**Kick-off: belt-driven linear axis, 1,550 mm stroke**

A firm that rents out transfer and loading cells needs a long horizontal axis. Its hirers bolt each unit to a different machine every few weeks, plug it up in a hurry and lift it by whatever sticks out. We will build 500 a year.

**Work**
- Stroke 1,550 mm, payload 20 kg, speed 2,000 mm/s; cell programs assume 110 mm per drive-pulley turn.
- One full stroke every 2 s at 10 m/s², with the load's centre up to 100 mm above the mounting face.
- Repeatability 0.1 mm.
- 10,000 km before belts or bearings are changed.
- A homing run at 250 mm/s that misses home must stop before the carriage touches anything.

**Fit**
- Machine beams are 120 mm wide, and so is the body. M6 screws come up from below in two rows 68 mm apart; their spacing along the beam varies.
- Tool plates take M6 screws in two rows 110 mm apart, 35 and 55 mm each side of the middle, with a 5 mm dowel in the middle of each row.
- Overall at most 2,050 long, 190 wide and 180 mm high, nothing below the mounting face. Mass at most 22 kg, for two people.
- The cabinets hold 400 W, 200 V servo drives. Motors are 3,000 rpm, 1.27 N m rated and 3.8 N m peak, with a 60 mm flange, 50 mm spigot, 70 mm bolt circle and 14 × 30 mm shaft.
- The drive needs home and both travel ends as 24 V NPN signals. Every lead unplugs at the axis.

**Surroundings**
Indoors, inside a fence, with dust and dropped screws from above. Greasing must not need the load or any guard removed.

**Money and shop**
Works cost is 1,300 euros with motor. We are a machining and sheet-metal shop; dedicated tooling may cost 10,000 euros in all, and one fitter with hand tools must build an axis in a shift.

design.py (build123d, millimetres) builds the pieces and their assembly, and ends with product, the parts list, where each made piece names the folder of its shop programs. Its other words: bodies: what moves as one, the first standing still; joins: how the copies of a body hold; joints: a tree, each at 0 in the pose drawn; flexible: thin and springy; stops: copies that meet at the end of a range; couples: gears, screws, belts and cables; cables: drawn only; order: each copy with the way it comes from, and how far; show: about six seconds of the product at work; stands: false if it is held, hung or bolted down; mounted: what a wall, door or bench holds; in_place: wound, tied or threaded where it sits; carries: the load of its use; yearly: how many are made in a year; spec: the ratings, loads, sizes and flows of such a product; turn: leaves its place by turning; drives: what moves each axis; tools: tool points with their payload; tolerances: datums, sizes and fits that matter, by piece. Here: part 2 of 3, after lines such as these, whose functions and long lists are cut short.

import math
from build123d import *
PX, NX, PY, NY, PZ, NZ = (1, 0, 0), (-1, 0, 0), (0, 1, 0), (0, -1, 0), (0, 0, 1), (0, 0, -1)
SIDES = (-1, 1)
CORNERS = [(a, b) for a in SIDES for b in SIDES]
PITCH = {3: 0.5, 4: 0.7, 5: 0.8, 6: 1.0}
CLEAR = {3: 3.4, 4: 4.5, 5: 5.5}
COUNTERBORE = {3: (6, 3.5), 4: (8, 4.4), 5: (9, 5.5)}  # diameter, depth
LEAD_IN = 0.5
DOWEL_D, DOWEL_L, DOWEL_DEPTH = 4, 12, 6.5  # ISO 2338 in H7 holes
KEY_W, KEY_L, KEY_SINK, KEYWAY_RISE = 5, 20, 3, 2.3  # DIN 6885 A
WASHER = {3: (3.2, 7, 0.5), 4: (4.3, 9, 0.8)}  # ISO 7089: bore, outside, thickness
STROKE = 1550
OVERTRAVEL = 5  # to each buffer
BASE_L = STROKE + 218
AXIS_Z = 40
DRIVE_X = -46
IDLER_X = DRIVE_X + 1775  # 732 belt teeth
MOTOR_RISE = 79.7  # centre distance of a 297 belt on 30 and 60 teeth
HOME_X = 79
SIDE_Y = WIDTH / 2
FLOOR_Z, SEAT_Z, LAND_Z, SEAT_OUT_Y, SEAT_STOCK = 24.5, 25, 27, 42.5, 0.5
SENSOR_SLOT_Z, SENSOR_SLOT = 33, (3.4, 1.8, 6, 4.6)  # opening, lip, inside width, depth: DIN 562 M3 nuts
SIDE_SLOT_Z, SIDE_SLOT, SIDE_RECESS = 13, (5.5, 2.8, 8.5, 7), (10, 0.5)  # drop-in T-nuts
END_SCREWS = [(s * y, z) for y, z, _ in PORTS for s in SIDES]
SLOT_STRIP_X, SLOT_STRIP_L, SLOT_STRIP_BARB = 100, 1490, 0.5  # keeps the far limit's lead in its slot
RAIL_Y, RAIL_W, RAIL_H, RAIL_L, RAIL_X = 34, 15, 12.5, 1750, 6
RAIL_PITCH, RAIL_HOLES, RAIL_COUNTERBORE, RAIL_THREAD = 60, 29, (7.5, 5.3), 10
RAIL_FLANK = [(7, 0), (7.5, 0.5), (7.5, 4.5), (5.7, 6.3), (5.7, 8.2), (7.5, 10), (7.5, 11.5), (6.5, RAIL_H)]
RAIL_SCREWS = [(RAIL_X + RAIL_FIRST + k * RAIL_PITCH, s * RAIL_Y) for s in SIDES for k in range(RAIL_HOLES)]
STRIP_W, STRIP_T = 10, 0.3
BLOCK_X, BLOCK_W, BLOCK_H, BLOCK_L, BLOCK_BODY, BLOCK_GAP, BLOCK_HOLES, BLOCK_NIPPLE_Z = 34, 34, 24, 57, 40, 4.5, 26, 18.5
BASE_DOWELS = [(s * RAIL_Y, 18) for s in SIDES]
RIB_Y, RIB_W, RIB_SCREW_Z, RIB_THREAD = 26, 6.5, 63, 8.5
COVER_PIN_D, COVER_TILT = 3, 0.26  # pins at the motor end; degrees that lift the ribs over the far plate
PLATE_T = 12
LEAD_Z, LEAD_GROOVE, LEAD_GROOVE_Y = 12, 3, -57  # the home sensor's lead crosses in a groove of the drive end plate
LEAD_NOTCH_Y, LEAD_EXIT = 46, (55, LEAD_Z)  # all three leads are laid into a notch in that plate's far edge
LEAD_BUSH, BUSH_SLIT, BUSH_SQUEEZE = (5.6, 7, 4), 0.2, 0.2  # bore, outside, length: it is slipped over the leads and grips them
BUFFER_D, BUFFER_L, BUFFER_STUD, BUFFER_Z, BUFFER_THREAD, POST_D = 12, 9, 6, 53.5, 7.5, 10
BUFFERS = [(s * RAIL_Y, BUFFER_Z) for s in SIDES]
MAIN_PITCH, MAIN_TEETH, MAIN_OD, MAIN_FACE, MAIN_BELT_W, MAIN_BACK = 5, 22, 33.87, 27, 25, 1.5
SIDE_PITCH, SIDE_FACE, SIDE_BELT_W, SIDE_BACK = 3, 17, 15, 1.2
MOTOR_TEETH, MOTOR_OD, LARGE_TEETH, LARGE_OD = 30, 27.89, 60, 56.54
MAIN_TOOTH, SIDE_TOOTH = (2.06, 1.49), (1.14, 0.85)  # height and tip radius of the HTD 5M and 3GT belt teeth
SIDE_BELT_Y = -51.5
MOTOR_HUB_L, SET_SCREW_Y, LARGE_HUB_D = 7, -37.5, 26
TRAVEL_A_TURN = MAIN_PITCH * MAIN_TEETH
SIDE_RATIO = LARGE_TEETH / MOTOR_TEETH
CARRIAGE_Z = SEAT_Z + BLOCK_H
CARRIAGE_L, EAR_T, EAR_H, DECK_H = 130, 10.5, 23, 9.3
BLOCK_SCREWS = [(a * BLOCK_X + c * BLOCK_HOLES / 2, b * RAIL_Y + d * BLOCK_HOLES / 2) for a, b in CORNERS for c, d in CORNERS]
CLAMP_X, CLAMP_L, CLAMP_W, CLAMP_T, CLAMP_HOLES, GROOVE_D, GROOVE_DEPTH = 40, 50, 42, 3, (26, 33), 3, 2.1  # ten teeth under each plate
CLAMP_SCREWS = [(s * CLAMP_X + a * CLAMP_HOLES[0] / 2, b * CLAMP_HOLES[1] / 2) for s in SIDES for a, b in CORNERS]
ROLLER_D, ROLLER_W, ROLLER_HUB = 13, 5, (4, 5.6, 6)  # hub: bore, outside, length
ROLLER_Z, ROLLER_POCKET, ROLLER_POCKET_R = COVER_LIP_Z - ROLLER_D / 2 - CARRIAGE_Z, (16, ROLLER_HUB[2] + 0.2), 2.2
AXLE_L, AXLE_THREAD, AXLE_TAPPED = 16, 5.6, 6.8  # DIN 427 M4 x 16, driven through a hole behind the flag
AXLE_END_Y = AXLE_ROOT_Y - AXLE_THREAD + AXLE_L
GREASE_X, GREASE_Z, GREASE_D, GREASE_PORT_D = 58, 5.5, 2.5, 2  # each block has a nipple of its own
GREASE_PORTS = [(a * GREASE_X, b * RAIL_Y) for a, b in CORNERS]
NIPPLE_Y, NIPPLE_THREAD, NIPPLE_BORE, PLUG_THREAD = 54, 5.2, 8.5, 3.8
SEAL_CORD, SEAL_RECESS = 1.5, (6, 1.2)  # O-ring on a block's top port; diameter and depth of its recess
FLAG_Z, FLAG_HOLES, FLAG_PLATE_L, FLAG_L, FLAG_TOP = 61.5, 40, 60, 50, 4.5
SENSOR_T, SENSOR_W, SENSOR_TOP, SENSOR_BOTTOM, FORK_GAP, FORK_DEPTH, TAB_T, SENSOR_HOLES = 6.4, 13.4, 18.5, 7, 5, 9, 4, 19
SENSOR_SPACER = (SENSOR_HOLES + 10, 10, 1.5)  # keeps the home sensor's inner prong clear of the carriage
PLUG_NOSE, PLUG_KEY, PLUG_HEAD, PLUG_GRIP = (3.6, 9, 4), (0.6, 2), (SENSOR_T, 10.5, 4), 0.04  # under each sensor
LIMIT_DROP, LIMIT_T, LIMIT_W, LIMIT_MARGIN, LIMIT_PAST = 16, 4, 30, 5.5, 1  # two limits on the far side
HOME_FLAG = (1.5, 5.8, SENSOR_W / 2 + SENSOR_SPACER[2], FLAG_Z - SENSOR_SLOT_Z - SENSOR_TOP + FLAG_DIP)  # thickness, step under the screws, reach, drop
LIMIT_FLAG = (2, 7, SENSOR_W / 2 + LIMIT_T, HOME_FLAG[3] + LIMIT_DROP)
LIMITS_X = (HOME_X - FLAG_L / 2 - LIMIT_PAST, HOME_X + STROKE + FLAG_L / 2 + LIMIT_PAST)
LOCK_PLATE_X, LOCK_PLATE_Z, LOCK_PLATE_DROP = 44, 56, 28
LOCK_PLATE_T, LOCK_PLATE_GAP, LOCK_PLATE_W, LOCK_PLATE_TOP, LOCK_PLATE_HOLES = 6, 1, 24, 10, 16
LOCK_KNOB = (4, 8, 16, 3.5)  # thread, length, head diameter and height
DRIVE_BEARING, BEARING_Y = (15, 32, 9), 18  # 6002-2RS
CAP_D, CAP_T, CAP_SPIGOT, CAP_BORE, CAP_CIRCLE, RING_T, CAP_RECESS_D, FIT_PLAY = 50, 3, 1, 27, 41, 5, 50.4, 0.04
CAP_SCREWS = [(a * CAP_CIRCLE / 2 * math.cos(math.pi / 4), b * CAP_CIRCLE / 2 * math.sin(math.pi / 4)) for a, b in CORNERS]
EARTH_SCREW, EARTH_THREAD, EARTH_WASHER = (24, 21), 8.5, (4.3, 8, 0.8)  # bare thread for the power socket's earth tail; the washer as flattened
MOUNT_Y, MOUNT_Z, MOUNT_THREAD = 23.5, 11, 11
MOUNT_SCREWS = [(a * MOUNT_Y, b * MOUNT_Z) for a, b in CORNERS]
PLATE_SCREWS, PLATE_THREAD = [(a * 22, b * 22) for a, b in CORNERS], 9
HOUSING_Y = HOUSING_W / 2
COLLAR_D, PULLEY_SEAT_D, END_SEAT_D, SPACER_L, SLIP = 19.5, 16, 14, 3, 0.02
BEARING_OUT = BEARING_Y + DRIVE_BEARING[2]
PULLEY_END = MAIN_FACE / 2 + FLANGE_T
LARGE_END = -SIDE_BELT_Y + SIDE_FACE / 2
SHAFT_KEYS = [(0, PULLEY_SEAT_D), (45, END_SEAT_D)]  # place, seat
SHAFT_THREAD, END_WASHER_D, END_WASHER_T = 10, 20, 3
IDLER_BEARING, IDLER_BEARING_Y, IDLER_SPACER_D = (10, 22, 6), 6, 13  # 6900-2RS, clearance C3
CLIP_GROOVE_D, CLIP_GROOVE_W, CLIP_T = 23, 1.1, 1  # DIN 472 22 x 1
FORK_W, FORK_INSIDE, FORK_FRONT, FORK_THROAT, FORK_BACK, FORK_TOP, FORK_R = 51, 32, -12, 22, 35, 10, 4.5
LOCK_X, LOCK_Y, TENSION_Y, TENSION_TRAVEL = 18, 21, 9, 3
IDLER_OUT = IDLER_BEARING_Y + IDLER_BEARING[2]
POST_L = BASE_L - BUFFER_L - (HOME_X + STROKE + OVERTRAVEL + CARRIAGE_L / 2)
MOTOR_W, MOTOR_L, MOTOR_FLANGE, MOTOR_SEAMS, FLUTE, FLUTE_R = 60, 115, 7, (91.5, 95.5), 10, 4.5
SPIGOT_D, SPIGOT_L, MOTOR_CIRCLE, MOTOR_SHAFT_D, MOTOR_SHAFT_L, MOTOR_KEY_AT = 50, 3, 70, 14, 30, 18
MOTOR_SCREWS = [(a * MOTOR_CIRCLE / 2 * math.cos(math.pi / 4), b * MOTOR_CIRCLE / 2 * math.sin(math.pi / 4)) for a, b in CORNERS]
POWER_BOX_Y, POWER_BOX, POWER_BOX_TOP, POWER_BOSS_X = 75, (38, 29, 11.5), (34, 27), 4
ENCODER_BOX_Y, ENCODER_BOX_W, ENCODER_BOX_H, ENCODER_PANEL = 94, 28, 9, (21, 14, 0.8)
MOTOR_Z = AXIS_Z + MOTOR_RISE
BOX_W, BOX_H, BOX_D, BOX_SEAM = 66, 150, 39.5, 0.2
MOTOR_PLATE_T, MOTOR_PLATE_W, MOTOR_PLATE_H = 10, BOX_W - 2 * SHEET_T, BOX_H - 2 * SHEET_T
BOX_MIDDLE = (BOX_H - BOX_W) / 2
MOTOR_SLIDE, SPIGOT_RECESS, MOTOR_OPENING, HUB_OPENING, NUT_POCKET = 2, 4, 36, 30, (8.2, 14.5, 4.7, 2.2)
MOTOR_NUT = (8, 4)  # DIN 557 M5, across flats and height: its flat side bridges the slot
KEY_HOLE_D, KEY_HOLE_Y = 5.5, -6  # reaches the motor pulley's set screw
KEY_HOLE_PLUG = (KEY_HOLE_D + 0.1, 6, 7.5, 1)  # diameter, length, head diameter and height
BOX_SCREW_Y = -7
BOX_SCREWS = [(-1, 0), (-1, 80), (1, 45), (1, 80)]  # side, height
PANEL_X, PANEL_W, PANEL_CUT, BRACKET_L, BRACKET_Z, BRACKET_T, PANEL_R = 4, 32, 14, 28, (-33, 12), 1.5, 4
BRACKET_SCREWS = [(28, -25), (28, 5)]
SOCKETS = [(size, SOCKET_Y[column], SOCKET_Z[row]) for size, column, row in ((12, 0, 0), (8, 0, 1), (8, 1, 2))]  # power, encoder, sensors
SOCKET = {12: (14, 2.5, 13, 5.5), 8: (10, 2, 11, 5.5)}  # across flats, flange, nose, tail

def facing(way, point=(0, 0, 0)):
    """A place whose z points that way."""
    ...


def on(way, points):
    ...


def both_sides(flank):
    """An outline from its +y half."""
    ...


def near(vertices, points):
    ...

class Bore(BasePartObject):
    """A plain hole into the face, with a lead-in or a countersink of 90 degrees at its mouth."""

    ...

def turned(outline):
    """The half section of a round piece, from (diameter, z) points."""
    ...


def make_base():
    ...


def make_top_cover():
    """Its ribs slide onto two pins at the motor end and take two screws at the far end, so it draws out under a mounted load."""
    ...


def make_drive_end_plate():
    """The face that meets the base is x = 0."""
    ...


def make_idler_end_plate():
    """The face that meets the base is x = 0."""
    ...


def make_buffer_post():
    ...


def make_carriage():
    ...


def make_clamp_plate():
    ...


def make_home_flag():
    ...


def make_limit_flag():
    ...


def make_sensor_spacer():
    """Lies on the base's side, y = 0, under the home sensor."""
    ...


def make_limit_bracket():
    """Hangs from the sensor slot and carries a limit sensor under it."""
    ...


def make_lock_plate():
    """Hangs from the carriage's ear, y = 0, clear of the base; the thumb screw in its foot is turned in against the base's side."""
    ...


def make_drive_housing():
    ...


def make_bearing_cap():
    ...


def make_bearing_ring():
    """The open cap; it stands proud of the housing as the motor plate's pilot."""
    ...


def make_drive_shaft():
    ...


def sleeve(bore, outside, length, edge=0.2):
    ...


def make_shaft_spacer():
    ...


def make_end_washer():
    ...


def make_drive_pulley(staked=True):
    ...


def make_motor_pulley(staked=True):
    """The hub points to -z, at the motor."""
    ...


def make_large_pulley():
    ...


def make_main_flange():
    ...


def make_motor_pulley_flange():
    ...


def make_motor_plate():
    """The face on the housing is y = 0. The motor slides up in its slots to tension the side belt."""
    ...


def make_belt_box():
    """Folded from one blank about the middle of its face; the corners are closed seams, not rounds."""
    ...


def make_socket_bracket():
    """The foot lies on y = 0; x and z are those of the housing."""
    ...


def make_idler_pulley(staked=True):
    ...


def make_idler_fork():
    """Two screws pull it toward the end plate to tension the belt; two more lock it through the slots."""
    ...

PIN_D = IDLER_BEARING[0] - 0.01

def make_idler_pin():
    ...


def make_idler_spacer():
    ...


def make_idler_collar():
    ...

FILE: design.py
# ---------------------------------------------------------------- bought units

def make_motor():
    """The flange face is y = 0, and the body lies toward +y."""
    half, inner = MOTOR_W / 2, MOTOR_W / 2 - FLUTE
    with BuildSketch() as fluted:
        Rectangle(MOTOR_W, MOTOR_W)
        with GridLocations(MOTOR_W, MOTOR_W, 2, 2):
            RectangleRounded(2 * FLUTE, 2 * FLUTE, FLUTE_R, mode=Mode.SUBTRACT)
        fillet(near(fluted.vertices(), [(a * x, b * y) for x, y in ((half, inner), (inner, half)) for a, b in CORNERS]), 2)
    with BuildPart() as motor:
        with BuildSketch(Plane.XZ):
            RectangleRounded(MOTOR_W, MOTOR_W, 4)
            with Locations(MOTOR_SCREWS):
                Circle(CLEAR[5] / 2, mode=Mode.SUBTRACT)
        extrude(amount=-MOTOR_FLANGE)
        with BuildSketch(Plane.XZ.offset(-MOTOR_FLANGE)):
            add(fluted.sketch)
        extrude(amount=MOTOR_FLANGE - MOTOR_L)
        for y in (MOTOR_FLANGE, *MOTOR_SEAMS):
            with BuildSketch(Plane.XZ.offset(-y)):
                Rectangle(MOTOR_W + 1, MOTOR_W + 1)
                add(offset(fluted.sketch, -0.6, mode=Mode.PRIVATE), mode=Mode.SUBTRACT)
            extrude(amount=-0.8, mode=Mode.SUBTRACT)
        with BuildSketch(Plane.XZ):
            Circle(SPIGOT_D / 2)
        extrude(amount=SPIGOT_L)
        with on(NY, [(0, -SPIGOT_L, 0)]):
            Bore(MOTOR_SHAFT_D + 1, MOTOR_SHAFT_L)
        with Locations([facing((s, 0, 0), (s * half, MOTOR_SEAMS[1] + 3, inner - 3)) for s in SIDES]):
            Bore(4, 1.5)
        # Housing of the power lead, with its two screws, its boss and the rib between them
        for z, size in ((half, POWER_BOX[:2]), (half + POWER_BOX[2], POWER_BOX_TOP)):
            with BuildSketch(Plane.XY.offset(z)):
                with Locations((0, POWER_BOX_Y)):
                    RectangleRounded(*size, 2)
        loft()
        with Locations([(s * POWER_BOX_TOP[0] / 2, POWER_BOX_Y - 2, half + POWER_BOX[2]) for s in SIDES]):
            Bore(6, POWER_BOX[2] / 2)
        with Locations([(s * (POWER_BOX_TOP[0] / 2 - 0.5), POWER_BOX_Y - 2, half + POWER_BOX[2] / 2) for s in SIDES]):
            Cylinder(2, 3)
        boss_y = POWER_BOX_Y - POWER_BOX[1] / 2 - 5
        with Locations((POWER_BOSS_X, boss_y, half)):
            Cylinder(4, 5.5, align=(Align.CENTER, Align.CENTER, Align.MIN))
        with BuildSketch(Plane.YZ.offset(POWER_BOSS_X)):
            Polygon((boss_y, half - 1), (boss_y + 7, half - 1), (boss_y + 7, half + 6), (boss_y, half + 2), align=None)
        extrude(amount=3, both=True)
        # Sloping housing of the encoder lead, with a boss and a screw in its sunken panel
        foot, ridge = Vector(ENCODER_BOX_Y, half + 1.5), Vector(MOTOR_L - 3, half + ENCODER_BOX_H)
        with BuildSketch(Plane.YZ):
            Polygon((ENCODER_BOX_Y, half - 1), (MOTOR_L, half - 1), (MOTOR_L, ridge.Y - 1.5), (MOTOR_L - 1.5, ridge.Y), ridge, foot, align=None)
        extrude(amount=ENCODER_BOX_W / 2, both=True)
        middle, rise = (foot + ridge) / 2, ridge - foot
        with BuildSketch(Plane(origin=(0, middle.X, middle.Y), x_dir=PX, z_dir=(0, -rise.Y, rise.X))):
            RectangleRounded(*ENCODER_PANEL[:2], 1)
        extrude(amount=-ENCODER_PANEL[2], mode=Mode.SUBTRACT)
        with Locations((3, middle.X, half)):
            Cylinder(4, ENCODER_BOX_H + 1, align=(Align.CENTER, Align.CENTER, Align.MIN))
        with Locations((-6.5, middle.X, half)):
            Cylinder(2, ENCODER_BOX_H - 3, align=(Align.CENTER, Align.CENTER, Align.MIN))
    return motor.part


def make_motor_shaft():
    """Along +z from the flange face."""
    with BuildPart() as shaft:
        revolve(turned([(0, SPIGOT_L - MOTOR_SHAFT_L), (MOTOR_SHAFT_D + 0.95, SPIGOT_L - MOTOR_SHAFT_L), (MOTOR_SHAFT_D + 0.95, SPIGOT_L), (MOTOR_SHAFT_D - SLIP, SPIGOT_L),
                        (MOTOR_SHAFT_D - SLIP, MOTOR_SHAFT_L - LEAD_IN), (MOTOR_SHAFT_D - 2 * LEAD_IN, MOTOR_SHAFT_L), (0, MOTOR_SHAFT_L)]), Axis.Z)
        with BuildSketch(Plane.YZ.offset(MOTOR_SHAFT_D / 2 - KEY_SINK)):
            with Locations((0, MOTOR_KEY_AT)):
                SlotOverall(KEY_L, KEY_W, rotation=90)
        extrude(amount=KEY_W, mode=Mode.SUBTRACT)
    return shaft.part


def make_rail():
    with BuildPart() as rail:
        with BuildSketch(Plane.YZ):
            Polygon(*both_sides(RAIL_FLANK), align=None)
            with Locations((0, RAIL_H)):
                Rectangle(STRIP_W, 2 * STRIP_T, mode=Mode.SUBTRACT)
        extrude(amount=RAIL_L)
        with Locations((RAIL_L / 2, 0, RAIL_H)), GridLocations(RAIL_PITCH, 0, RAIL_HOLES, 1):
            Bore(*RAIL_COUNTERBORE)
            Bore(CLEAR[4], RAIL_H)
    return rail.part


def make_rail_strip():
    with BuildPart() as strip:
        Box(RAIL_L, STRIP_W, STRIP_T, align=(Align.MIN, Align.CENTER, Align.MAX))
    return strip.part


def make_guide_block():
    """About the rail's underside. It is greased through its top port, and the thread for a nipple is plugged."""
    with BuildPart() as block:
        with Locations((0, 0, BLOCK_GAP)):
            Box(BLOCK_BODY, BLOCK_W, BLOCK_H - BLOCK_GAP, align=(Align.CENTER, Align.CENTER, Align.MIN))
        with BuildSketch(Plane.YZ):
            with Locations((0, BLOCK_GAP)):
                RectangleRounded(BLOCK_W - 1, BLOCK_H - BLOCK_GAP, 1.5, align=(Align.CENTER, Align.MIN))
        extrude(amount=BLOCK_L / 2, both=True)
        chamfer(block.edges().filter_by(Axis.X).filter_by(lambda e: abs(abs(e.center().Y) - BLOCK_W / 2) < 0.01), LEAD_IN)
        with BuildSketch(Plane.YZ):
            Polygon(*both_sides(RAIL_FLANK), align=None)
            offset(amount=0.03, kind=Kind.INTERSECTION)
        extrude(amount=BLOCK_L, both=True, mode=Mode.SUBTRACT)
        with Locations((0, 0, BLOCK_H)), GridLocations(BLOCK_HOLES, BLOCK_HOLES, 2, 2):
            Bore(4, 6.5)
        with on(PX, [(BLOCK_L / 2, 0, BLOCK_NIPPLE_Z)]):
            Bore(4, NIPPLE_THREAD)
        with on(PZ, [(BLOCK_X - GREASE_X, 0, BLOCK_H)]):
            Bore(*SEAL_RECESS)
            Bore(GREASE_D, 4)
    return block.part


def belt(pitch, teeth, outside, distance, back, tooth, width):
    """A toothed belt round two pulleys that lie along x; teeth and outside are the pulleys', a tooth lies at the far side of the first.
    The teeth are full rounds without their root fillets."""
    a, b = (pitch * n / (2 * math.pi) for n in teeth)
    land, lean = a - outside / 2, math.asin((a - b) / distance)
    wrap, run = a * (math.pi / 2 + lean), distance * math.cos(lean)
    half = wrap + run + b * (math.pi / 2 - lean)

    def point(s, inward):
        """So far along the pitch line, and so far inside it."""
        s = (s + half) % (2 * half) - half
        on_first, on_run, on_second = min(abs(s), wrap), min(max(abs(s) - wrap, 0), run), max(abs(s) - wrap - run, 0)
        angle, share = on_first / a + on_second / b, on_run / run
        r = a + (b - a) * share - inward
        return distance * share - r * math.cos(angle), math.copysign(r * math.sin(angle), s)

    height, tip_r = tooth
    count, root, outer = round(2 * half / pitch), math.sqrt(height * (2 * tip_r - height)), land - back
    step = 2 * half / count
    with BuildSketch() as loop:
        with BuildLine():
            ThreePointArc(point(-wrap, outer), point(0, outer), point(wrap, outer))
            ThreePointArc(point(wrap + run, outer), point(half, outer), point(-wrap - run, outer))
            for s in SIDES:
                Line(point(s * wrap, outer), point(s * (wrap + run), outer))
        make_face()
    toothed = []
    for s in (k * step for k in range(count)):
        toothed.append(Edge.make_three_point_arc(point(s - root, land), point(s, land + height), point(s + root, land)))
        toothed.append(Edge.make_line(point(s + root, land), point(s + step - root, land)))
    with BuildPart() as band:
        extrude(Plane.XZ.offset(-width / 2) * Face(loop.sketch.face().outer_wire(), [Wire(toothed)]), amount=width, dir=NY)
    return band.part


def make_main_belt():
    """An open length whose ends meet in the middle of the carriage; drawn as one loop."""
    return belt(MAIN_PITCH, (MAIN_TEETH, MAIN_TEETH), MAIN_OD, IDLER_X - DRIVE_X, MAIN_BACK, MAIN_TOOTH, MAIN_BELT_W)


def make_side_belt():
    return belt(SIDE_PITCH, (LARGE_TEETH, MOTOR_TEETH), LARGE_OD, MOTOR_RISE, SIDE_BACK, SIDE_TOOTH, SIDE_BELT_W)


def bearing_ring(bore, outside, width, outer):
    race = bore + 0.32 * (outside - bore)
    return sleeve(race + 0.5, outside, width, 0.3) if outer else sleeve(bore, race, width, 0.3)


def make_cover_roller():
    """The tyre and outer ring; the inner ring is the wider, and alone meets the pocket's walls."""
    with BuildPart() as roller:
        Cylinder(ROLLER_D / 2, ROLLER_W)
        fillet(roller.edges().filter_by(GeomType.CIRCLE), 0.5)
        Hole(ROLLER_HUB[1] / 2 + 0.05)
    return roller.part


def make_roller_axle():
    """A slotted headless screw with a plain shank, from its slot at z = 0."""
    d = ROLLER_HUB[0]
    with BuildPart() as axle:
        revolve(turned([(0, -AXLE_L), (d - 2 * LEAD_IN, -AXLE_L), (d, LEAD_IN - AXLE_L), (d, AXLE_THREAD - AXLE_L), (d - SLIP, AXLE_THREAD - AXLE_L),
                        (d - SLIP, -0.3), (d - 0.6, 0), (0, 0)]), Axis.Z)
        Box(0.6, d, 1.4, align=(Align.CENTER, Align.CENTER, Align.MAX), mode=Mode.SUBTRACT)
    return axle.part


def make_lead_bush():
    with BuildPart() as bush:
        add(sleeve(*LEAD_BUSH, edge=0))
        Box(LEAD_BUSH[1], BUSH_SLIT, LEAD_BUSH[2], align=(Align.MIN, Align.CENTER, Align.MIN), rotation=(0, 0, 90), mode=Mode.SUBTRACT)
    return bush.part


def make_circlip():
    with BuildPart() as clip:
        with BuildSketch():
            Circle(CLIP_GROOVE_D / 2)
            with Locations((0.5, 0)):
                Circle(CLIP_GROOVE_D / 2 - 2, mode=Mode.SUBTRACT)
            with PolarLocations(CLIP_GROOVE_D / 2 - 2.4, 2, -28, 112):
                Circle(1.8)
                Circle(0.8, mode=Mode.SUBTRACT)
            Rectangle(CLIP_GROOVE_D, 5, align=(Align.MIN, Align.CENTER), mode=Mode.SUBTRACT)
        extrude(amount=CLIP_T)
    return clip.part


def make_o_ring():
    with BuildPart() as ring:
        Torus((GREASE_D + SEAL_CORD) / 2, SEAL_CORD / 2)
    return ring.part


def make_slot_strip():
    """Its head lies in the side wall's recess and its barbs behind the slot's lips; the wall's face is y = 0."""
    half, lip, head = SIDE_SLOT[0] / 2, SIDE_SLOT[1], SIDE_RECESS[0] / 2 - 0.2
    flank = [(head, 0), (head, -SIDE_RECESS[1]), (half, -SIDE_RECESS[1]), (half, -lip), (half + SLOT_STRIP_BARB, -lip), (half - 0.3, -lip - 1),
             (half - 0.9, -lip - 1), (half - 0.9, -1)]
    with BuildPart() as strip:
        with BuildSketch(Plane.YZ):
            Polygon(*[(y, z) for z, y in both_sides(flank)], align=None)
        extrude(amount=SLOT_STRIP_L, dir=PX)
    return strip.part


def make_key():
    """Its underside is x = 0 and it lies along z."""
    with BuildPart() as key:
        with BuildSketch(Plane.YZ):
            SlotOverall(KEY_L, KEY_W, rotation=90)
        extrude(amount=KEY_W)
    return key.part


def plug_nose(grip=0.0):
    """Under the sensor's middle, with the rib that keys it."""
    with BuildSketch(Plane.XY.offset(-SENSOR_BOTTOM)) as nose:
        with Locations((0, SENSOR_W / 2)):
            Rectangle(PLUG_NOSE[0] + grip, PLUG_NOSE[1] + grip)
            with Locations((PLUG_NOSE[0] / 2, 0)):
                Rectangle(2 * PLUG_KEY[0], PLUG_KEY[1])
    return nose.sketch


def make_sensor_plug():
    """In the sensor's coordinates; its lead is dressed to either side."""
    with BuildPart() as plug:
        with Locations((0, SENSOR_W / 2, -SENSOR_BOTTOM)):
            Box(*PLUG_HEAD, align=(Align.CENTER, Align.CENTER, Align.MAX))
        chamfer(plug.edges().group_by(Axis.Z)[0], LEAD_IN)
        extrude(plug_nose(PLUG_GRIP), amount=PLUG_NOSE[2] - 0.3)
        chamfer(plug.edges().group_by(Axis.Z)[-1], 0.3)
    return plug.part


def make_sensor():
    """T-shaped fork sensor with a socket in its foot: its mounting face is y = 0, its screws are at z = 0."""
    with BuildPart() as sensor:
        with BuildSketch(Plane.YZ) as fork:
            with Locations((0, -SENSOR_BOTTOM)):
                Rectangle(SENSOR_W, SENSOR_TOP + SENSOR_BOTTOM, align=Align.MIN)
            with Locations((SENSOR_W / 2, SENSOR_TOP)):
                Rectangle(FORK_GAP, 2 * FORK_DEPTH, mode=Mode.SUBTRACT)
            chamfer(fork.vertices().group_by(Axis.Y)[-1], 0.8)
        extrude(amount=SENSOR_T / 2, both=True)
        with BuildSketch(Plane.XZ):
            SlotCenterToCenter(SENSOR_HOLES, 7)
            with GridLocations(SENSOR_HOLES, 0, 2, 1):
                Circle(1.6, mode=Mode.SUBTRACT)
        extrude(amount=-TAB_T)
        extrude(plug_nose(), amount=PLUG_NOSE[2], mode=Mode.SUBTRACT)
    return sensor.part


def make_buffer():
    with BuildPart() as buffer:
        revolve(turned([(0, -BUFFER_STUD), (4, -BUFFER_STUD), (4, 0), (BUFFER_D, 0), (BUFFER_D, BUFFER_L - 2), (BUFFER_D - 3, BUFFER_L), (0, BUFFER_L)]), Axis.Z)
    return buffer.part


def make_lock_knob():
    """A flat thumb screw; its head's underside is z = 0."""
    size, length, head_d, head = LOCK_KNOB
    with BuildPart() as knob:
        revolve(turned([(0, -length), (0.76 * size, -length), (size, 0.12 * size - length), (size, 0), (head_d, 0), (head_d, head - 0.5),
                        (head_d - 1, head), (0, head)]), Axis.Z)
    return knob.part


def make_key_hole_plug():
    """Its head's underside is z = 0."""
    d, length, head_d, head = KEY_HOLE_PLUG
    with BuildPart() as plug:
        revolve(turned([(0, -length), (d - 1, -length), (d, 0.5 - length), (d, 0), (head_d, 0), (head_d, head), (0, head)]), Axis.Z)
    return plug.part


def make_grease_nipple():
    with BuildPart() as nipple:
        revolve(turned([(1.5, -4), (4, -4), (4, 2.5), (3.2, 3.5), (3.2, 4.5), (4.6, 5.5), (4.6, 6.8), (3, 8), (1.5, 8)]), Axis.Z)
        with BuildSketch():
            RegularPolygon(3, 6, major_radius=False)
            Circle(0.75, mode=Mode.SUBTRACT)
        extrude(amount=2.5)
    return nipple.part


def make_socket(size, pins):
    """A keyed round panel plug (IEC 61076-2), M12 x 1 or M8 x 1. Its flange bears from behind on z = 0, so it comes out with its lead."""
    flats, flange, nose, tail = SOCKET[size]
    with BuildPart() as socket:
        with Locations((0, 0, -tail)):
            Cylinder(size / 2, tail + nose, align=(Align.CENTER, Align.CENTER, Align.MIN))
        with BuildSketch():
            RegularPolygon(flats / 2, 6, major_radius=False)
        extrude(amount=-flange)
        with BuildSketch(Plane.XY.offset(nose)):
            Circle(0.36 * size)
            with PolarLocations(0.2 * size, pins):
                Circle(0.04 * size, mode=Mode.SUBTRACT)
            with Locations((0, 0.36 * size)):
                Circle(0.07 * size, mode=Mode.SUBTRACT)
        extrude(amount=5 - nose, mode=Mode.SUBTRACT)
    return socket.part


def make_nut(size, flats, height, corners=6):
    with BuildPart() as nut:
        with BuildSketch():
            RegularPolygon(flats / 2, corners, major_radius=False, rotation=45 if corners == 4 else 0)
            Circle(size / 2, mode=Mode.SUBTRACT)
        extrude(amount=height)
    return nut.part


def make_screw(kind, size, length):
    """ISO 4762 cap, ISO 7380 button, ISO 10642 countersunk or ISO 4026 set screw, with its hexagon socket."""
    head_d = {3: 5.5, 4: 7, 5: 8.5}[size]
    head, key, sink = {
        "ISO4762": ([(size, 0), (head_d, 0), (head_d, 0.9 * size), (head_d - 0.2 * size, size)], {3: 2.5, 4: 3, 5: 4}[size], 0.55 * size),
        "ISO7380": ([(size, 0), (5.7, 0), (5.7, 0.35), (4.7, 1.1), (2.8, 1.65)], 2, 1.1),
        "ISO10642": ([(size, -1.86), (6.72, 0)], 2, 1.3),
        "ISO4026": ([(size, 0)], size / 2, 0.45 * size)}[kind]
    top = head[-1][1]
    with BuildPart() as screw:
        revolve(turned([(0, -length), (0.76 * size, -length), (size, 0.12 * size - length), *head, (0, top)]), Axis.Z)
        with BuildSketch(Plane.XY.offset(top)):
            RegularPolygon(key / 2, 6, major_radius=False)
        extrude(amount=-sink, mode=Mode.SUBTRACT)
    return screw.part


def make_dowel(d):
    with BuildPart() as dowel:
        Cylinder(d / 2, DOWEL_L, align=(Align.CENTER, Align.CENTER, Align.MIN))
        chamfer(dowel.edges().filter_by(GeomType.CIRCLE), 0.4)
    return dowel.part


SCREWS = {"Rail screw": ("ISO4762", 4, 16), "Block screw": ("ISO4762", 4, 10), "Clamp screw": ("ISO4762", 3, 8), "End screw": ("ISO4762", 5, 25),
          "Housing screw": ("ISO4762", 5, 16), "Cap screw": ("ISO10642", 3, 8), "Ring screw": ("ISO10642", 3, 10), "Plate screw": ("ISO4762", 5, 12),
          "Shaft screw": ("ISO4762", 5, 12), "Motor screw": ("ISO4762", 5, 20), "Tension screw": ("ISO4762", 5, 20), "Lock screw": ("ISO4762", 4, 30),
          "Post screw": ("ISO4762", 4, 16), "Rib screw": ("ISO4762", 3, 16), "Earth screw": ("ISO4762", 4, 8), "Box screw": ("ISO7380", 3, 6),
          "Flag screw": ("ISO7380", 3, 6), "Bracket screw": ("ISO7380", 3, 6), "Sensor screw": ("ISO4762", 3, 8), "Slot screw": ("ISO4762", 3, 8),
          "Home screw": ("ISO4762", 3, 10), "Lock plate screw": ("ISO4762", 3, 10), "Pulley set screw": ("ISO4026", 4, 4), "Pin set screw": ("ISO4026", 4, 5), "Block plug": ("ISO4026", 4, 4),
          "Grease plug": ("ISO4026", 3, 3)}

if __name__ == "__main__":
    screw = {name: make_screw(*size) for name, size in SCREWS.items()}
    rail, strip, block, dowel, key = make_rail(), make_rail_strip(), make_guide_block(), make_dowel(DOWEL_D), make_key()
    roller, roller_hub, axle = make_cover_roller(), sleeve(*ROLLER_HUB), make_roller_axle()
    sensor_plug = make_sensor_plug()
    clamp_plate, nipple, buffer, post = make_clamp_plate(), make_grease_nipple(), make_buffer(), make_buffer_post()
    main_flange, motor_flange, shaft_spacer = make_main_flange(), make_motor_pulley_flange(), make_shaft_spacer()
    drive_inner, drive_outer = bearing_ring(*DRIVE_BEARING, False), bearing_ring(*DRIVE_BEARING, True)
    idler_inner, idler_outer = bearing_ring(*IDLER_BEARING, False), bearing_ring(*IDLER_BEARING, True)
    circlip, collar, sensor, limit_bracket = make_circlip(), make_idler_collar(), make_sensor(), make_limit_bracket()
    motor_nut, slot_nut, small_socket_nut = make_nut(5, *MOTOR_NUT, 4), make_nut(3, 5.5, 1.8, 4), make_nut(8, *SOCKET[8][:2])
    cover_pin, o_ring = make_dowel(COVER_PIN_D), make_o_ring()
    fork_washer, sensor_washer = sleeve(*WASHER[4], edge=0), sleeve(*WASHER[3], edge=0)

    carriage, housing, fork = Pos(HOME_X, 0, CARRIAGE_Z), Pos(DRIVE_X, 0, AXIS_Z), Pos(IDLER_X, 0, AXIS_Z)
    side, far_side, motor = housing * Pos(0, -HOUSING_Y, 0), housing * Pos(0, HOUSING_Y, 0), Pos(DRIVE_X, -HOUSING_Y, MOTOR_Z)
    shaft, idler, rotor = housing * facing(NY), fork * facing(NY), motor * facing(NY)
    motor_pulley = rotor * Pos(0, 0, -SIDE_BELT_Y - HOUSING_Y)
    cap, ring = housing * facing(PY, (0, HOUSING_Y - CAP_T, 0)), housing * facing(NY, (0, CAP_T - HOUSING_Y, 0))
    blocks = [Pos(HOME_X + a * BLOCK_X, b * RAIL_Y, SEAT_Z) * Rot(0, 0, 180 * (a > 0)) for a, b in CORNERS]
    rollers = [carriage * facing((0, s, 0), (0, s * RIB_Y, ROLLER_Z)) for s in SIDES]
    flags = [Pos(HOME_X, -SIDE_Y, FLAG_Z) * Rot(0, 0, 180), Pos(HOME_X, SIDE_Y, FLAG_Z)]
    limits = [Pos(x, SIDE_Y, SENSOR_SLOT_Z) for x in LIMITS_X]
    home = Pos(HOME_X, -SIDE_Y, SENSOR_SLOT_Z) * Rot(0, 0, 180)
    lock = Pos(HOME_X + LOCK_PLATE_X, -SIDE_Y, LOCK_PLATE_Z) * Rot(0, 0, 180)
    sensors = [home * Pos(0, SENSOR_SPACER[2], 0), *[p * Pos(0, LIMIT_T, -LIMIT_DROP) for p in limits]]
    sockets = [far_side * facing(NX, (PANEL_X + BRACKET_T, y, z)) for _, y, z in SOCKETS]
    earth = far_side * facing(PY, (EARTH_SCREW[0], 0, EARTH_SCREW[1]))
    end_in, end_out = PLATE_T - COUNTERBORE[5][1], BASE_L + PLATE_T

    assembly = Compound(children=[
        Location() * make_base(),  # Base-1
        *[Pos(RAIL_X, s * RAIL_Y, SEAT_Z) * rail for s in SIDES],  # Rail
        *[Pos(x, y, SEAT_Z + RAIL_H - RAIL_COUNTERBORE[1]) * screw["Rail screw"] for x, y in RAIL_SCREWS],  # Rail screw
        *[Pos(RAIL_X, s * RAIL_Y, SEAT_Z + RAIL_H) * strip for s in SIDES],  # Rail strip
        *[p * block for p in blocks],  # Guide block
        *[p * facing(PX, (BLOCK_L / 2, 0, BLOCK_NIPPLE_Z)) * screw["Block plug"] for p in blocks],  # Block plug
        *[carriage * Pos(x, y, SEAL_CORD / 2 - SEAL_RECESS[1]) * o_ring for x, y in GREASE_PORTS],  # Grease seal
        carriage * make_carriage(),  # Carriage-1
        *[carriage * Pos(x, y, DECK_H - COUNTERBORE[4][1]) * screw["Block screw"] for x, y in BLOCK_SCREWS],  # Block screw
        *[carriage * facing((a, 0, 0), (a * CARRIAGE_L / 2, b * NIPPLE_Y, GREASE_Z)) * nipple for a, b in CORNERS],  # Grease nipple
        *[carriage * facing((0, b, 0), (a * GREASE_X, b * SIDE_Y, GREASE_Z)) * screw["Grease plug"] for a, b in CORNERS],  # Grease plug
        *[p * roller for p in rollers],  # Cover roller
        *[p * Pos(0, 0, -ROLLER_HUB[2] / 2) * roller_hub for p in rollers],  # Roller hub
        *[p * Pos(0, 0, AXLE_END_Y - RIB_Y) * axle for p in rollers],  # Roller axle
        *[carriage * Pos(s * CLAMP_X, 0, DECK_H) * clamp_plate for s in SIDES],  # Clamp plate
        *[carriage * Pos(x, y, DECK_H + CLAMP_T) * screw["Clamp screw"] for x, y in CLAMP_SCREWS],  # Clamp screw
        flags[0] * make_home_flag(),  # Home flag-1
        flags[1] * make_limit_flag(),  # Limit flag-1
        *[p * facing(PY, (s * FLAG_HOLES / 2, t, 0)) * screw["Flag screw"] for p, (t, *_) in zip(flags, (HOME_FLAG, LIMIT_FLAG)) for s in SIDES],  # Flag screw
        lock * make_lock_plate(),  # Lock plate-1
        *[lock * facing(PY, (s * LOCK_PLATE_HOLES / 2, LOCK_PLATE_T, 0)) * screw["Lock plate screw"] for s in SIDES],  # Lock plate screw
        lock * facing(PY, (0, LOCK_PLATE_GAP + LOCK_KNOB[1], -LOCK_PLATE_DROP)) * make_lock_knob(),  # Lock knob-1
        Location() * make_drive_end_plate(),  # Drive end plate-1
        facing(PX, (-PLATE_T, *LEAD_EXIT)) * make_lead_bush(),  # Lead bush-1
        Pos(SLOT_STRIP_X, SIDE_Y, SIDE_SLOT_Z) * make_slot_strip(),  # Slot strip-1
        Pos(BASE_L, 0, 0) * make_idler_end_plate(),  # Idler end plate-1
        *[facing(PX, (x - DOWEL_L / 2, y, z)) * dowel for x in (0, BASE_L) for y, z in BASE_DOWELS],  # Dowel
        *[facing(PX, (-PLATE_T - DOWEL_L / 2, s * MOUNT_Y, AXIS_Z)) * dowel for s in SIDES],  # Dowel
        *[facing(way, (x, y, z)) * screw["End screw"] for way, x in ((NX, -end_in), (PX, BASE_L + end_in)) for y, z in END_SCREWS],  # End screw
        *[facing(way, (x, y, z)) * buffer for way, x in ((PX, 0), (NX, BASE_L - POST_L)) for y, z in BUFFERS],  # Buffer
        *[facing(NX, (BASE_L, y, z)) * post for y, z in BUFFERS],  # Buffer post
        *[facing(PX, (end_out - COUNTERBORE[4][1], y, z)) * screw["Post screw"] for y, z in BUFFERS],  # Post screw
        housing * make_drive_housing(),  # Drive housing-1
        *[facing(PX, (-COUNTERBORE[5][1], y, AXIS_Z + z)) * screw["Housing screw"] for y, z in MOUNT_SCREWS],  # Housing screw
        shaft * make_drive_shaft(),  # Drive shaft-1
        *[shaft * Pos(seat / 2 - KEY_SINK, 0, z) * key for z, seat in SHAFT_KEYS],  # Key
        shaft * make_drive_pulley(),  # Drive pulley-1
        *[p * facing((0, 0, s), (0, 0, s * MAIN_FACE / 2)) * main_flange for p in (shaft, idler) for s in SIDES],  # Main flange
        *[shaft * Pos(0, 0, z) * shaft_spacer for z in (PULLEY_END, BEARING_OUT)],  # Shaft spacer
        *[shaft * Pos(0, 0, z) * drive_inner for z in (-BEARING_OUT, BEARING_Y)],  # Drive bearing inner
        *[shaft * Pos(0, 0, z) * drive_outer for z in (-BEARING_OUT, BEARING_Y)],  # Drive bearing outer
        cap * make_bearing_cap(),  # Bearing cap-1
        ring * make_bearing_ring(),  # Bearing ring-1
        *[cap * Pos(x, y, CAP_T) * screw["Cap screw"] for x, y in CAP_SCREWS],  # Cap screw
        *[ring * Pos(x, y, RING_T) * screw["Ring screw"] for x, y in CAP_SCREWS],  # Ring screw
        shaft * Pos(0, 0, -SIDE_BELT_Y) * make_large_pulley(),  # Large pulley-1
        shaft * Pos(0, 0, LARGE_END) * make_end_washer(),  # End washer-1
        shaft * Pos(0, 0, LARGE_END + END_WASHER_T) * screw["Shaft screw"],  # Shaft screw-1
        side * make_motor_plate(),  # Motor plate-1
        side * Pos(0, KEY_HOLE_Y, BOX_MIDDLE + MOTOR_PLATE_H / 2) * make_key_hole_plug(),  # Key hole plug-1
        *[side * facing(NY, (x, COUNTERBORE[5][1] - MOTOR_PLATE_T, z)) * screw["Plate screw"] for x, z in PLATE_SCREWS],  # Plate screw
        motor * make_motor(),  # Servo motor-1
        rotor * make_motor_shaft(),  # Motor shaft-1
        rotor * Pos(MOTOR_SHAFT_D / 2 - KEY_SINK, 0, MOTOR_KEY_AT) * key,  # Key-3
        *[motor * facing(PY, (x, MOTOR_FLANGE, z)) * screw["Motor screw"] for x, z in MOTOR_SCREWS],  # Motor screw
        *[motor * facing(NY, (x, NUT_POCKET[2] - MOTOR_PLATE_T, z)) * motor_nut for x, z in MOTOR_SCREWS],  # Motor nut
        motor_pulley * make_motor_pulley(),  # Motor pulley-1
        *[motor_pulley * facing((0, 0, s), (0, 0, s * SIDE_FACE / 2)) * motor_flange for s in SIDES],  # Motor pulley flange
        Pos(DRIVE_X, SET_SCREW_Y, MOTOR_Z + (MOTOR_SHAFT_D - SLIP) / 2 + SCREWS["Pulley set screw"][2]) * screw["Pulley set screw"],  # Pulley set screw-1
        Pos(DRIVE_X, SIDE_BELT_Y, AXIS_Z) * Rot(0, -90, 0) * make_side_belt(),  # Side belt-1
        side * Pos(0, -BOX_D, BOX_MIDDLE) * make_belt_box(),  # Belt box-1
        *[side * facing((s, 0, 0), (s * BOX_W / 2, BOX_SCREW_Y, z)) * screw["Box screw"] for s, z in BOX_SCREWS],  # Box screw
        fork * make_idler_fork(),  # Idler fork-1
        idler * make_idler_pin(),  # Idler pin-1
        idler * make_idler_pulley(),  # Idler pulley-1
        idler * Pos(0, 0, -IDLER_BEARING_Y) * make_idler_spacer(),  # Idler spacer-1
        *[idler * facing((0, 0, s), (0, 0, s * IDLER_BEARING_Y)) * idler_inner for s in SIDES],  # Idler bearing inner
        *[idler * facing((0, 0, s), (0, 0, s * IDLER_BEARING_Y)) * idler_outer for s in SIDES],  # Idler bearing outer
        *[idler * facing((0, 0, s), (0, 0, s * IDLER_OUT)) * circlip for s in SIDES],  # Circlip
        *[idler * facing((0, 0, s), (0, 0, s * IDLER_OUT)) * collar for s in SIDES],  # Idler collar
        *[fork * Pos(0, s * LOCK_Y, PIN_D / 2 + SCREWS["Pin set screw"][2]) * screw["Pin set screw"] for s in SIDES],  # Pin set screw
        *[fork * Pos(LOCK_X, s * LOCK_Y, FORK_TOP) * fork_washer for s in SIDES],  # Fork washer
        *[fork * Pos(LOCK_X, s * LOCK_Y, FORK_TOP + WASHER[4][2]) * screw["Lock screw"] for s in SIDES],  # Lock screw
        *[facing(PX, (BASE_L + end_in, s * TENSION_Y, AXIS_Z)) * screw["Tension screw"] for s in SIDES],  # Tension screw
        housing * make_main_belt(),  # Main belt-1
        Location() * make_top_cover(),  # Top cover-1
        *[facing(PX, (-DOWEL_L / 2, s * RIB_Y, RIB_SCREW_Z)) * cover_pin for s in SIDES],  # Cover pin
        *[facing(PX, (end_out - COUNTERBORE[3][1], s * RIB_Y, RIB_SCREW_Z)) * screw["Rib screw"] for s in SIDES],  # Rib screw
        *[p * facing(NY, (s * SENSOR_HOLES / 2, -SENSOR_SLOT[1], 0)) * slot_nut for p in (home, *limits) for s in SIDES],  # Slot nut
        *[p * limit_bracket for p in limits],  # Limit bracket
        *[p * facing(PY, (s * SENSOR_HOLES / 2, LIMIT_T, 0)) * screw["Slot screw"] for p in limits for s in SIDES],  # Slot screw
        home * make_sensor_spacer(),  # Sensor spacer-1
        *[p * sensor for p in sensors],  # Sensor
        *[p * sensor_plug for p in sensors],  # Sensor plug
        *[p * facing(PY, (s * SENSOR_HOLES / 2, TAB_T, 0)) * sensor_washer for p in sensors for s in SIDES],  # Sensor washer
        *[sensors[0] * facing(PY, (s * SENSOR_HOLES / 2, TAB_T + WASHER[3][2], 0)) * screw["Home screw"] for s in SIDES],  # Home screw
        *[p * facing(PY, (s * SENSOR_HOLES / 2, TAB_T + WASHER[3][2], 0)) * screw["Sensor screw"] for p in sensors[1:] for s in SIDES],  # Sensor screw
        earth * sleeve(*EARTH_WASHER, edge=0),  # Earth washer-1
        earth * Pos(0, 0, EARTH_WASHER[2]) * screw["Earth screw"],  # Earth screw-1
        far_side * make_socket_bracket(),  # Socket bracket-1

        *[far_side * facing(PY, (x, BRACKET_T, z)) * screw["Bracket screw"] for x, z in BRACKET_SCREWS],  # Bracket screw
        sockets[0] * make_socket(12, 4),  # Power socket-1
        sockets[1] * make_socket(8, 6),  # Encoder socket-1
        sockets[2] * make_socket(8, 5),  # Sensor socket-1
        sockets[0] * Pos(0, 0, BRACKET_T) * make_nut(12, *SOCKET[12][:2]),  # Power socket nut-1
        *[p * Pos(0, 0, BRACKET_T) * small_socket_nut for p in sockets[1:]],  # Signal socket nut
    ])


def copies(name, *numbers):
    """copies("Pin", 3): the first three; copies("Pin", 3, 4): the third to the fourth."""
    first, last = numbers if len(numbers) == 2 else (1, numbers[0])
    return [f"{name}-{k}" for k in range(first, last + 1)]


def put(names, way=PZ, travel=40):
    return {"put": [names] if isinstance(names, str) else names, "from": list(way), "travel": travel}


def made(name, material="aluminium 6061-T6", finish="#cfd3e8 anodised aluminium", **more):
    return {name: {"folder": name.lower().replace(" ", "_"), "material": material, "finish": finish, **more}}


def thread(male, d, start, end, pitch=None):
    return {"male": male, "d": d, "pitch": pitch or PITCH[d], "from": list(start), "to": list(end)}


def socket(name, size, pitch, grams):
    return {"bought": name, "material": "brass C360", "finish": "nickel", "grams": grams, "threads": [thread(True, size, (0, 0, 0), (0, 0, SOCKET[size][2]), pitch)]}


def socket_nut(size, pitch, grams):
    return {"bought": f"panel lock nut M{size} x {pitch}", "material": "brass C360", "finish": "nickel", "grams": grams,
            "threads": [thread(False, size, (0, 0, 0), (0, 0, SOCKET[size][1]), pitch)]}


def shifted(point, *by):
    return tuple(a + b for a, b in zip(point, by))


def lead(d, *points):
    return {"d": d, "finish": "grey plastic" if d == LEAD_D else "black rubber", "through": [["frame", list(p), list(way)] for p, way in points]}


def plug_exit(x, y, z):
    """Where the lead leaves the plug of the sensor whose screws are at that place."""
    return x - PLUG_HEAD[0] / 2, y + math.copysign(SENSOR_W / 2, y), z - SENSOR_BOTTOM - PLUG_HEAD[2] / 2


def through_bush(lane):
    """And on, side by side, into the socket that the sensors share."""
    return [*[((x, LEAD_EXIT[0] + lane[0], LEAD_Z + lane[1]), NX) for x in (LEAD_X - LEAD_BEND, -PLATE_T)],
            (shifted(SOCKET_AT[2], 0, *[1.3 * v for v in lane]), NX)]


def home_lead(lane):
    """Along the near side's lower slot, across in the drive end plate's groove, and out through its notch."""
    x, near_y, far_y = LEAD_X, 1 - SIDE_Y, LEAD_EXIT[0] + lane[0]
    return lead(LEAD_D, (plug_exit(HOME_X, -SIDE_Y - SENSOR_SPACER[2], SENSOR_SLOT_Z), NX), ((HOME_X - 25, -SIDE_Y - 2, LEAD_Z + 1), (-1, 0.25, -0.2)),
                ((HOME_X - 42, near_y, LEAD_Z), NX), ((x + LEAD_BEND, near_y, LEAD_Z), NX), ((x, near_y + LEAD_BEND, LEAD_Z), PY),
                ((x, far_y - LEAD_BEND, LEAD_Z), PY), *through_bush(lane))


def limit_lead(x, lane):
    """Along the far side's lower slot and through the drive end plate's notch."""
    y, z = LEAD_EXIT[0] + lane[0], LEAD_Z + lane[1]
    under_strip = [((at, LEAD_EXIT[0], SIDE_SLOT_Z), NX) for at in (x - 48, SLOT_STRIP_X) if x > SLOT_STRIP_X]
    return lead(LEAD_D, (plug_exit(x, SIDE_Y + LIMIT_T, SENSOR_SLOT_Z - LIMIT_DROP), NX), ((x - 26, SIDE_Y + 2, SIDE_SLOT_Z), (-1, -0.5, 0)),
                *under_strip, ((LIMITS_X[0] - 45, y, z), NX), *through_bush(lane))


LEAD_D = 2.5
LEAD_BEND, LEAD_X = 3 * LEAD_D, LEAD_D / 2 + 0.1 - LEAD_GROOVE
SOCKET_TAIL_X = DRIVE_X + PANEL_X + BRACKET_T + SOCKET[12][3]
SOCKET_AT = [(SOCKET_TAIL_X, HOUSING_Y + y, AXIS_Z + z) for _, y, z in SOCKETS]
POWER_EXIT = (DRIVE_X + POWER_BOX_TOP[0] / 2, POWER_BOX_Y + 4 - HOUSING_Y, MOTOR_Z + MOTOR_W / 2 + 6.5)
ENCODER_EXIT = (DRIVE_X + 8, MOTOR_L - HOUSING_Y, MOTOR_Z + MOTOR_W / 2 + 4)
SLANT = (1, 1, -1)  # both motor leads fall away close behind their plugs
# At 55 a motor turn, 20 kg with carriage, belt and pulleys is 17.2 kg cm2: 26 times this rotor, of the 30 that its maker allows
SERVO = "AC servo motor 400 W 200 V 3000 rpm 1.27 N m, high inertia 0.67 kg cm2, 60 flange, 17-bit encoder"
ROLLER = "sealed ball bearing roller with polyurethane tyre 4 x 13 x 5, inner ring 6 wide, 100 N"
GUIDE = "linear guide size 15 low, rail 1750 with two 26 x 26 blocks"
MOTOR_RATED, MOTOR_PEAK, BELT_EFFICIENCY = 1.27, 3.8, 0.93
NEWTONS_A_NM = 2 * math.pi * SIDE_RATIO * 1000 / TRAVEL_A_TURN * BELT_EFFICIENCY
PAYLOAD = 20
BRIGHT = "#eceeea anodised aluminium"
STEEL = {"material": "steel C45", "finish": "blackened steel"}
TURNED = {"material": "free-cutting steel 11SMnPb30", "finish": "blackened steel"}
PLATED = {"material": "steel DC01", "finish": "zinc steel"}

product = {
    "name": "Belt-driven linear axis 120 x 1550",
    "yearly": 500,
    "pieces": {
        **made("Base", "aluminium 6063-T6"), **made("Top cover", "aluminium 6063-T6"), **made("Drive end plate"), **made("Idler end plate"),
        **made("Buffer post"), **made("Carriage", finish=BRIGHT), **made("Clamp plate", "mild steel S235", "zinc steel"), **made("Sensor spacer", "aluminium 5052-H32"),
        **made("Home flag", **PLATED), **made("Limit flag", **PLATED), **made("Limit bracket"), **made("Lock plate"), **made("Socket bracket", **PLATED),
        **made("Drive housing"), **made("Bearing cap"), **made("Bearing ring"), **made("Drive shaft", **STEEL), **made("Shaft spacer", **TURNED),
        **made("End washer", **TURNED), **made("Drive pulley", set=True), **made("Idler pulley", set=True), **made("Motor pulley", set=True),
        **made("Large pulley"), **made("Main flange", "aluminium 5052-H32"), **made("Motor pulley flange", "aluminium 5052-H32"),
        **made("Motor plate", finish=BRIGHT), **made("Belt box", "steel DC01", "#b4ae9a paint"), **made("Idler fork"), **made("Idler pin", **STEEL),
        **made("Idler spacer", **TURNED), **made("Idler collar", **TURNED),
        "Servo motor": {"bought": SERVO, "material": "aluminium A380", "finish": "#c3c8d6 paint", "grams": 1230},
        "Motor shaft": {"bought": SERVO, "material": "steel C45", "finish": "steel", "grams": 70},
        "Rail": {"bought": GUIDE, "material": "bearing steel 100Cr6", "finish": "steel", "grams": 2150},
        "Guide block": {"bought": GUIDE, "material": "bearing steel 100Cr6", "finish": "steel", "grams": 150, "threads": [
            *[thread(False, 4, (a * BLOCK_HOLES / 2, b * BLOCK_HOLES / 2, BLOCK_H), (a * BLOCK_HOLES / 2, b * BLOCK_HOLES / 2, BLOCK_H - 6.5)) for a, b in CORNERS],
            thread(False, 4, (BLOCK_L / 2, 0, BLOCK_NIPPLE_Z), (BLOCK_L / 2 - NIPPLE_THREAD, 0, BLOCK_NIPPLE_Z))]},
        "Cover roller": {"bought": ROLLER, "material": "TPU", "finish": "black rubber", "grams": 1.2},
        "Roller hub": {"bought": ROLLER, "material": "bearing steel 100Cr6", "finish": "steel", "grams": 0.6},
        "Roller axle": {"bought": f"slotted headless screw with shank DIN 427 M4 x {AXLE_L}", **TURNED, "grams": 1.4,
                        "threads": [thread(True, 4, (0, 0, AXLE_THREAD - AXLE_L), (0, 0, -AXLE_L))]},
        "Rail strip": {"bought": "self-adhesive rail cover strip 10 x 0.3", "material": "stainless spring steel 301", "finish": "steel", "grams": 41, "flexible": True},
        "Main belt": {"bought": "timing belt HTD 5M x 25, polyurethane with steel cords, open length", "material": "TPU", "finish": "black rubber", "grams": 370},
        "Side belt": {"bought": "timing belt 297-3GT-15", "material": "rubber CR", "finish": "black rubber", "grams": 12},
        "Drive bearing inner": {"bought": "BEARING 6002"}, "Drive bearing outer": {"bought": "BEARING 6002"},
        "Idler bearing inner": {"bought": "BEARING 6900"}, "Idler bearing outer": {"bought": "BEARING 6900"},
        "Circlip": {"bought": "circlip DIN 472 22 x 1", "material": "spring steel", "finish": "blackened steel", "grams": 1, "flexible": True},
        "Key": {"bought": "parallel key DIN 6885 A 5 x 5 x 20", "material": "steel C45", "finish": "steel", "grams": 4},
        "Dowel": {"bought": f"ISO2338 {DOWEL_D}x{DOWEL_L}"}, "Cover pin": {"bought": f"ISO2338 {COVER_PIN_D}x{DOWEL_L}"},
        "Grease seal": {"bought": f"ORING {GREASE_D}x{SEAL_CORD}"},
        "Buffer": {"bought": "polyurethane buffer 12 x 9 with M4 stud", "material": "TPU", "finish": "black rubber", "grams": 2,
                   "threads": [thread(True, 4, (0, 0, 0), (0, 0, -BUFFER_STUD))]},
        "Grease nipple": {"bought": "grease nipple M4", "material": "brass C360", "finish": "nickel", "grams": 1, "threads": [thread(True, 4, (0, 0, 0), (0, 0, -4))]},
        "Sensor": {"bought": "photoelectric fork sensor, T-shaped, 5 mm slot, 24 V 15 mA NPN, with socket", "material": "PBT-GF30", "finish": "#aaa995 plastic", "grams": 10},
        "Sensor plug": {"bought": "keyed 3-pole plug for the fork sensor, on its lead", "material": "PA6", "finish": "black plastic", "grams": 1},
        "Lead bush": {"bought": "slit silicone sleeving 7 x 5.6", "material": "silicone", "finish": "black rubber", "grams": 0.1},
        "Key hole plug": {"bought": "silicone plug for a 5.5 hole", "material": "silicone", "finish": "black rubber", "grams": 0.2},
        "Lock knob": {"bought": "flat knurled thumb screw M4 x 8 with locking patch", "material": "mild steel S235", "finish": "zinc steel", "grams": 6.3,
                      "threads": [thread(True, 4, (0, 0, 0), (0, 0, -LOCK_KNOB[1]))]},
        "Slot strip": {"bought": "T-slot cover strip for a 5.5 opening", "material": "TPE", "finish": "#c3c8d6 plastic", "grams": 22},
        "Earth washer": {"bought": "serrated lock washer DIN 6798 A 4.3", "material": "spring steel", "finish": "zinc steel", "grams": 0.2},
        "Slot nut": {"bought": "square nut DIN 562 M3", "material": "mild steel S235", "finish": "zinc steel", "grams": 0.4, "threads": [thread(False, 3, (0, 0, 0), (0, 0, 1.8))]},
        "Power socket": socket("panel connector M12 S-coded 3 + PE, 630 V 12 A, moulded on its lead and an earth tail", 12, 1, 14),
        "Encoder socket": socket("panel connector M8 6-pole shielded, 30 V 1.5 A, moulded on its lead", 8, 1, 6),
        "Sensor socket": socket("panel connector M8 5-pole, 30 V 1.5 A, moulded on the three sensor leads", 8, 1, 6),
        "Power socket nut": socket_nut(12, 1, 1.2), "Signal socket nut": socket_nut(8, 1, 0.6),
        "Motor nut": {"bought": "square nut DIN 557 M5", "material": "mild steel S235", "finish": "zinc steel", "grams": 1.4,
                      "threads": [thread(False, 5, (0, 0, 0), (0, 0, MOTOR_NUT[1]))]},
        "Fork washer": {"bought": "ISO7089 M4"}, "Sensor washer": {"bought": "ISO7089 M3"},
        **{name: {"bought": f"{kind} M{size}x{length}", "finish": "zinc steel"} for name, (kind, size, length) in SCREWS.items()}},
    "bodies": {
        "frame": ["Base-1"],
        "carriage": ["Carriage-1", "Home flag-1", "Limit flag-1", "Lock plate-1", "Lock knob-1", *copies("Lock plate screw", 2), *copies("Guide block", 4), *copies("Block screw", 16), *copies("Block plug", 4),
                     *copies("Grease nipple", 4), *copies("Grease plug", 4), *copies("Clamp plate", 2), *copies("Clamp screw", 8),
                     *copies("Flag screw", 4), *copies("Grease seal", 4), *copies("Roller hub", 2), *copies("Roller axle", 2)],
        "near roller": ["Cover roller-1"],
        "far roller": ["Cover roller-2"],
        "drive shaft": ["Drive shaft-1", "Drive pulley-1", "Large pulley-1", "End washer-1", "Shaft screw-1", *copies("Key", 2), *copies("Main flange", 2),
                        *copies("Shaft spacer", 2), *copies("Drive bearing inner", 2)],
        "idler": ["Idler pulley-1", *copies("Main flange", 3, 4), *copies("Idler bearing outer", 2), *copies("Circlip", 2)],
        "rotor": ["Motor shaft-1", "Key-3", "Motor pulley-1", "Pulley set screw-1", *copies("Motor pulley flange", 2)]},
    # The shaft screw, the set screws and the screws on the carriage are set with medium threadlocker, which no join here names
    "joins": [
        *[[f"Rail strip-{k}", f"Rail-{k}", "glue"] for k in (1, 2)],
        *[[f"Sensor plug-{k}", f"Sensor-{k}", "press"] for k in (1, 2, 3)],
        *[[name, "Drive end plate-1", "press"] for name in ("Lead bush-1", *copies("Cover pin", 2))],
        ["Slot strip-1", "Base-1", "snap"],
        ["Key hole plug-1", "Motor plate-1", "press"],
        *[[name, "Base-1", "press"] for name in copies("Dowel", 4)],
        *[[name, "Drive housing-1", "press"] for name in copies("Dowel", 5, 6)],
        *[["Drive pulley-1", name, "stake"] for name in copies("Main flange", 2)],
        *[["Idler pulley-1", name, "stake"] for name in copies("Main flange", 3, 4)],
        *[["Motor pulley-1", name, "stake"] for name in copies("Motor pulley flange", 2)],
        *[[name, "Drive shaft-1", "press"] for name in copies("Drive bearing inner", 2)],
        *[[name, "Idler pulley-1", "press"] for name in copies("Idler bearing outer", 2)],
        *[[name, "Idler pulley-1", "snap"] for name in copies("Circlip", 2)]],
    "joints": [
        {"name": "travel", "type": "slide", "on": "frame", "moves": "carriage", "at": [HOME_X, 0, SEAT_Z + RAIL_H], "axis": list(PX), "range": [-OVERTRAVEL, STROKE + OVERTRAVEL]},
        {"name": "drive shaft", "type": "hinge", "on": "frame", "moves": "drive shaft", "at": [DRIVE_X, 0, AXIS_Z], "axis": list(PY)},
        {"name": "idler", "type": "hinge", "on": "frame", "moves": "idler", "at": [IDLER_X, 0, AXIS_Z], "axis": list(PY)},
        {"name": "rotor", "type": "hinge", "on": "frame", "moves": "rotor", "at": [DRIVE_X, -HOUSING_Y, MOTOR_Z], "axis": list(PY)},
        # The rollers are no part of the drive: they idle under the cover's weight
        *[{"name": name, "type": "hinge", "on": "carriage", "moves": name, "at": [HOME_X, s * RIB_Y, CARRIAGE_Z + ROLLER_Z], "axis": list(NY)}
          for name, s in zip(("near roller", "far roller"), SIDES)]],
    # From full speed the drive's soft limits brake the carriage; until it is homed, the drive holds it to 300 mm/s.
    # The limit switches stop 20 kg from 380 mm/s short of the buffers, which take a stall at peak thrust or what is left.
    "stops": [{"joint": "travel", "at": -OVERTRAVEL, "between": ["Carriage-1", "Buffer-1"]},
              {"joint": "travel", "at": STROKE + OVERTRAVEL, "between": ["Carriage-1", "Buffer-3"]}],
    "couples": [
        {"follows": "drive shaft", "drive": "travel", "ratio": 360 / TRAVEL_A_TURN, "between": ["Drive pulley-1", "Carriage-1"], "belt": "Main belt-1"},
        {"follows": "idler", "drive": "drive shaft", "ratio": 1, "between": ["Idler pulley-1", "Drive pulley-1"], "belt": "Main belt-1"},
        {"follows": "rotor", "drive": "drive shaft", "ratio": SIDE_RATIO, "between": ["Motor pulley-1", "Large pulley-1"], "belt": "Side belt-1"}],
    "drives": [{"joint": "travel", "by": ["Servo motor-1", "Motor shaft-1"], "rated": round(MOTOR_RATED * NEWTONS_A_NM), "peak": round(MOTOR_PEAK * NEWTONS_A_NM),
                "speed": 2000, "brake": False}],
    "tools": [{"on": "Carriage-1", "at": [HOME_X, 0, CARRIAGE_Z + EAR_H], "payload_kg": PAYLOAD}],
    "carries": [{"on": ["Carriage-1"], "newtons": PAYLOAD * 10}],
    "stands": False,  # bolted down by M6 nuts in the foot slots, inside the machine's fence, since the side slots are open
    "mounted": ["Base-1"],
    # The servo drive, the 24 V supply and the stop button are in the user's cabinet
    # Motor rail: servo drive on 200 to 240 V AC, 2.8 A rated, 8.4 A peak: power socket (12 A), lead 4 x 0.75 mm2 (U, V, W, PE), motor plug. There is no brake.
    # The drive's electronic overload trip, set to the rated current, guards the motor, and the cabinet's breaker the drive.
    # Earth: the lead's PE core goes to the motor's frame, and a tail of 0.75 mm2 from the socket's PE contact to the earth screw in the housing.
    # Encoder rail: 5 V 0.2 A from the servo drive: encoder socket, shielded lead of three pairs (supply, serial data, battery), encoder.
    # Sensor rail: 24 V DC 0.05 A: the sensors share one socket (24 V, 0 V, three signals), ready joined to three leads of three cores with a plug at each sensor.
    # The leads are laid in open slots, the home lead into its groove before the drive end is bolted on; a sensor is changed by pulling its plug.
    # Home goes to the drive's origin input, and the limits, normally closed, to its two overtravel inputs.
    # The stop button brakes the axis and then opens the drive's safe-torque-off input.
    "cables": [
        lead(6, (POWER_EXIT, SLANT), (shifted(POWER_EXIT, 16, 16, -16), SLANT), (shifted(POWER_EXIT, 23, 21, -42), (-0.1, -0.2, -1)),
             (shifted(SOCKET_AT[0], 19, 0, 26), NZ), (shifted(SOCKET_AT[0], 19, 0, 19), NZ), (SOCKET_AT[0], NX)),
        lead(5, (ENCODER_EXIT, SLANT), (shifted(ENCODER_EXIT, 7, 7, -18), NZ), (shifted(ENCODER_EXIT, 7, 7, -MOTOR_W - 4), NZ),
             (shifted(SOCKET_AT[1], 17, 12, 14), (0, -0.8, -1)), (SOCKET_AT[1], NX)),
        {**lead(2, ((DRIVE_X + EARTH_SCREW[0], HOUSING_Y + 3, AXIS_Z + EARTH_SCREW[1] - 3.5), NZ), (shifted(SOCKET_AT[0], 0, -4.5, 0), NX)),
         "finish": "#b9c23a plastic"},
        home_lead((-1.45, 0)),
        limit_lead(LIMITS_X[0], (0.75, 1.28)),
        limit_lead(LIMITS_X[1], (0.75, -1.28))],
    "order": [
        put("Base-1"),
        put(copies("Rail", 2)),
        put(copies("Rail screw", 2 * RAIL_HOLES)),
        put(copies("Rail strip", 2)),
        *[step for k in (3, 4, 1, 2) for step in (
            {"group": f"block {k}", "steps": [put(f"Guide block-{k}"), put(f"Block plug-{k}", PX if k < 3 else NX, 10)]}, put(f"@block {k}", NX, 160))],
        put(copies("Grease seal", 4)),
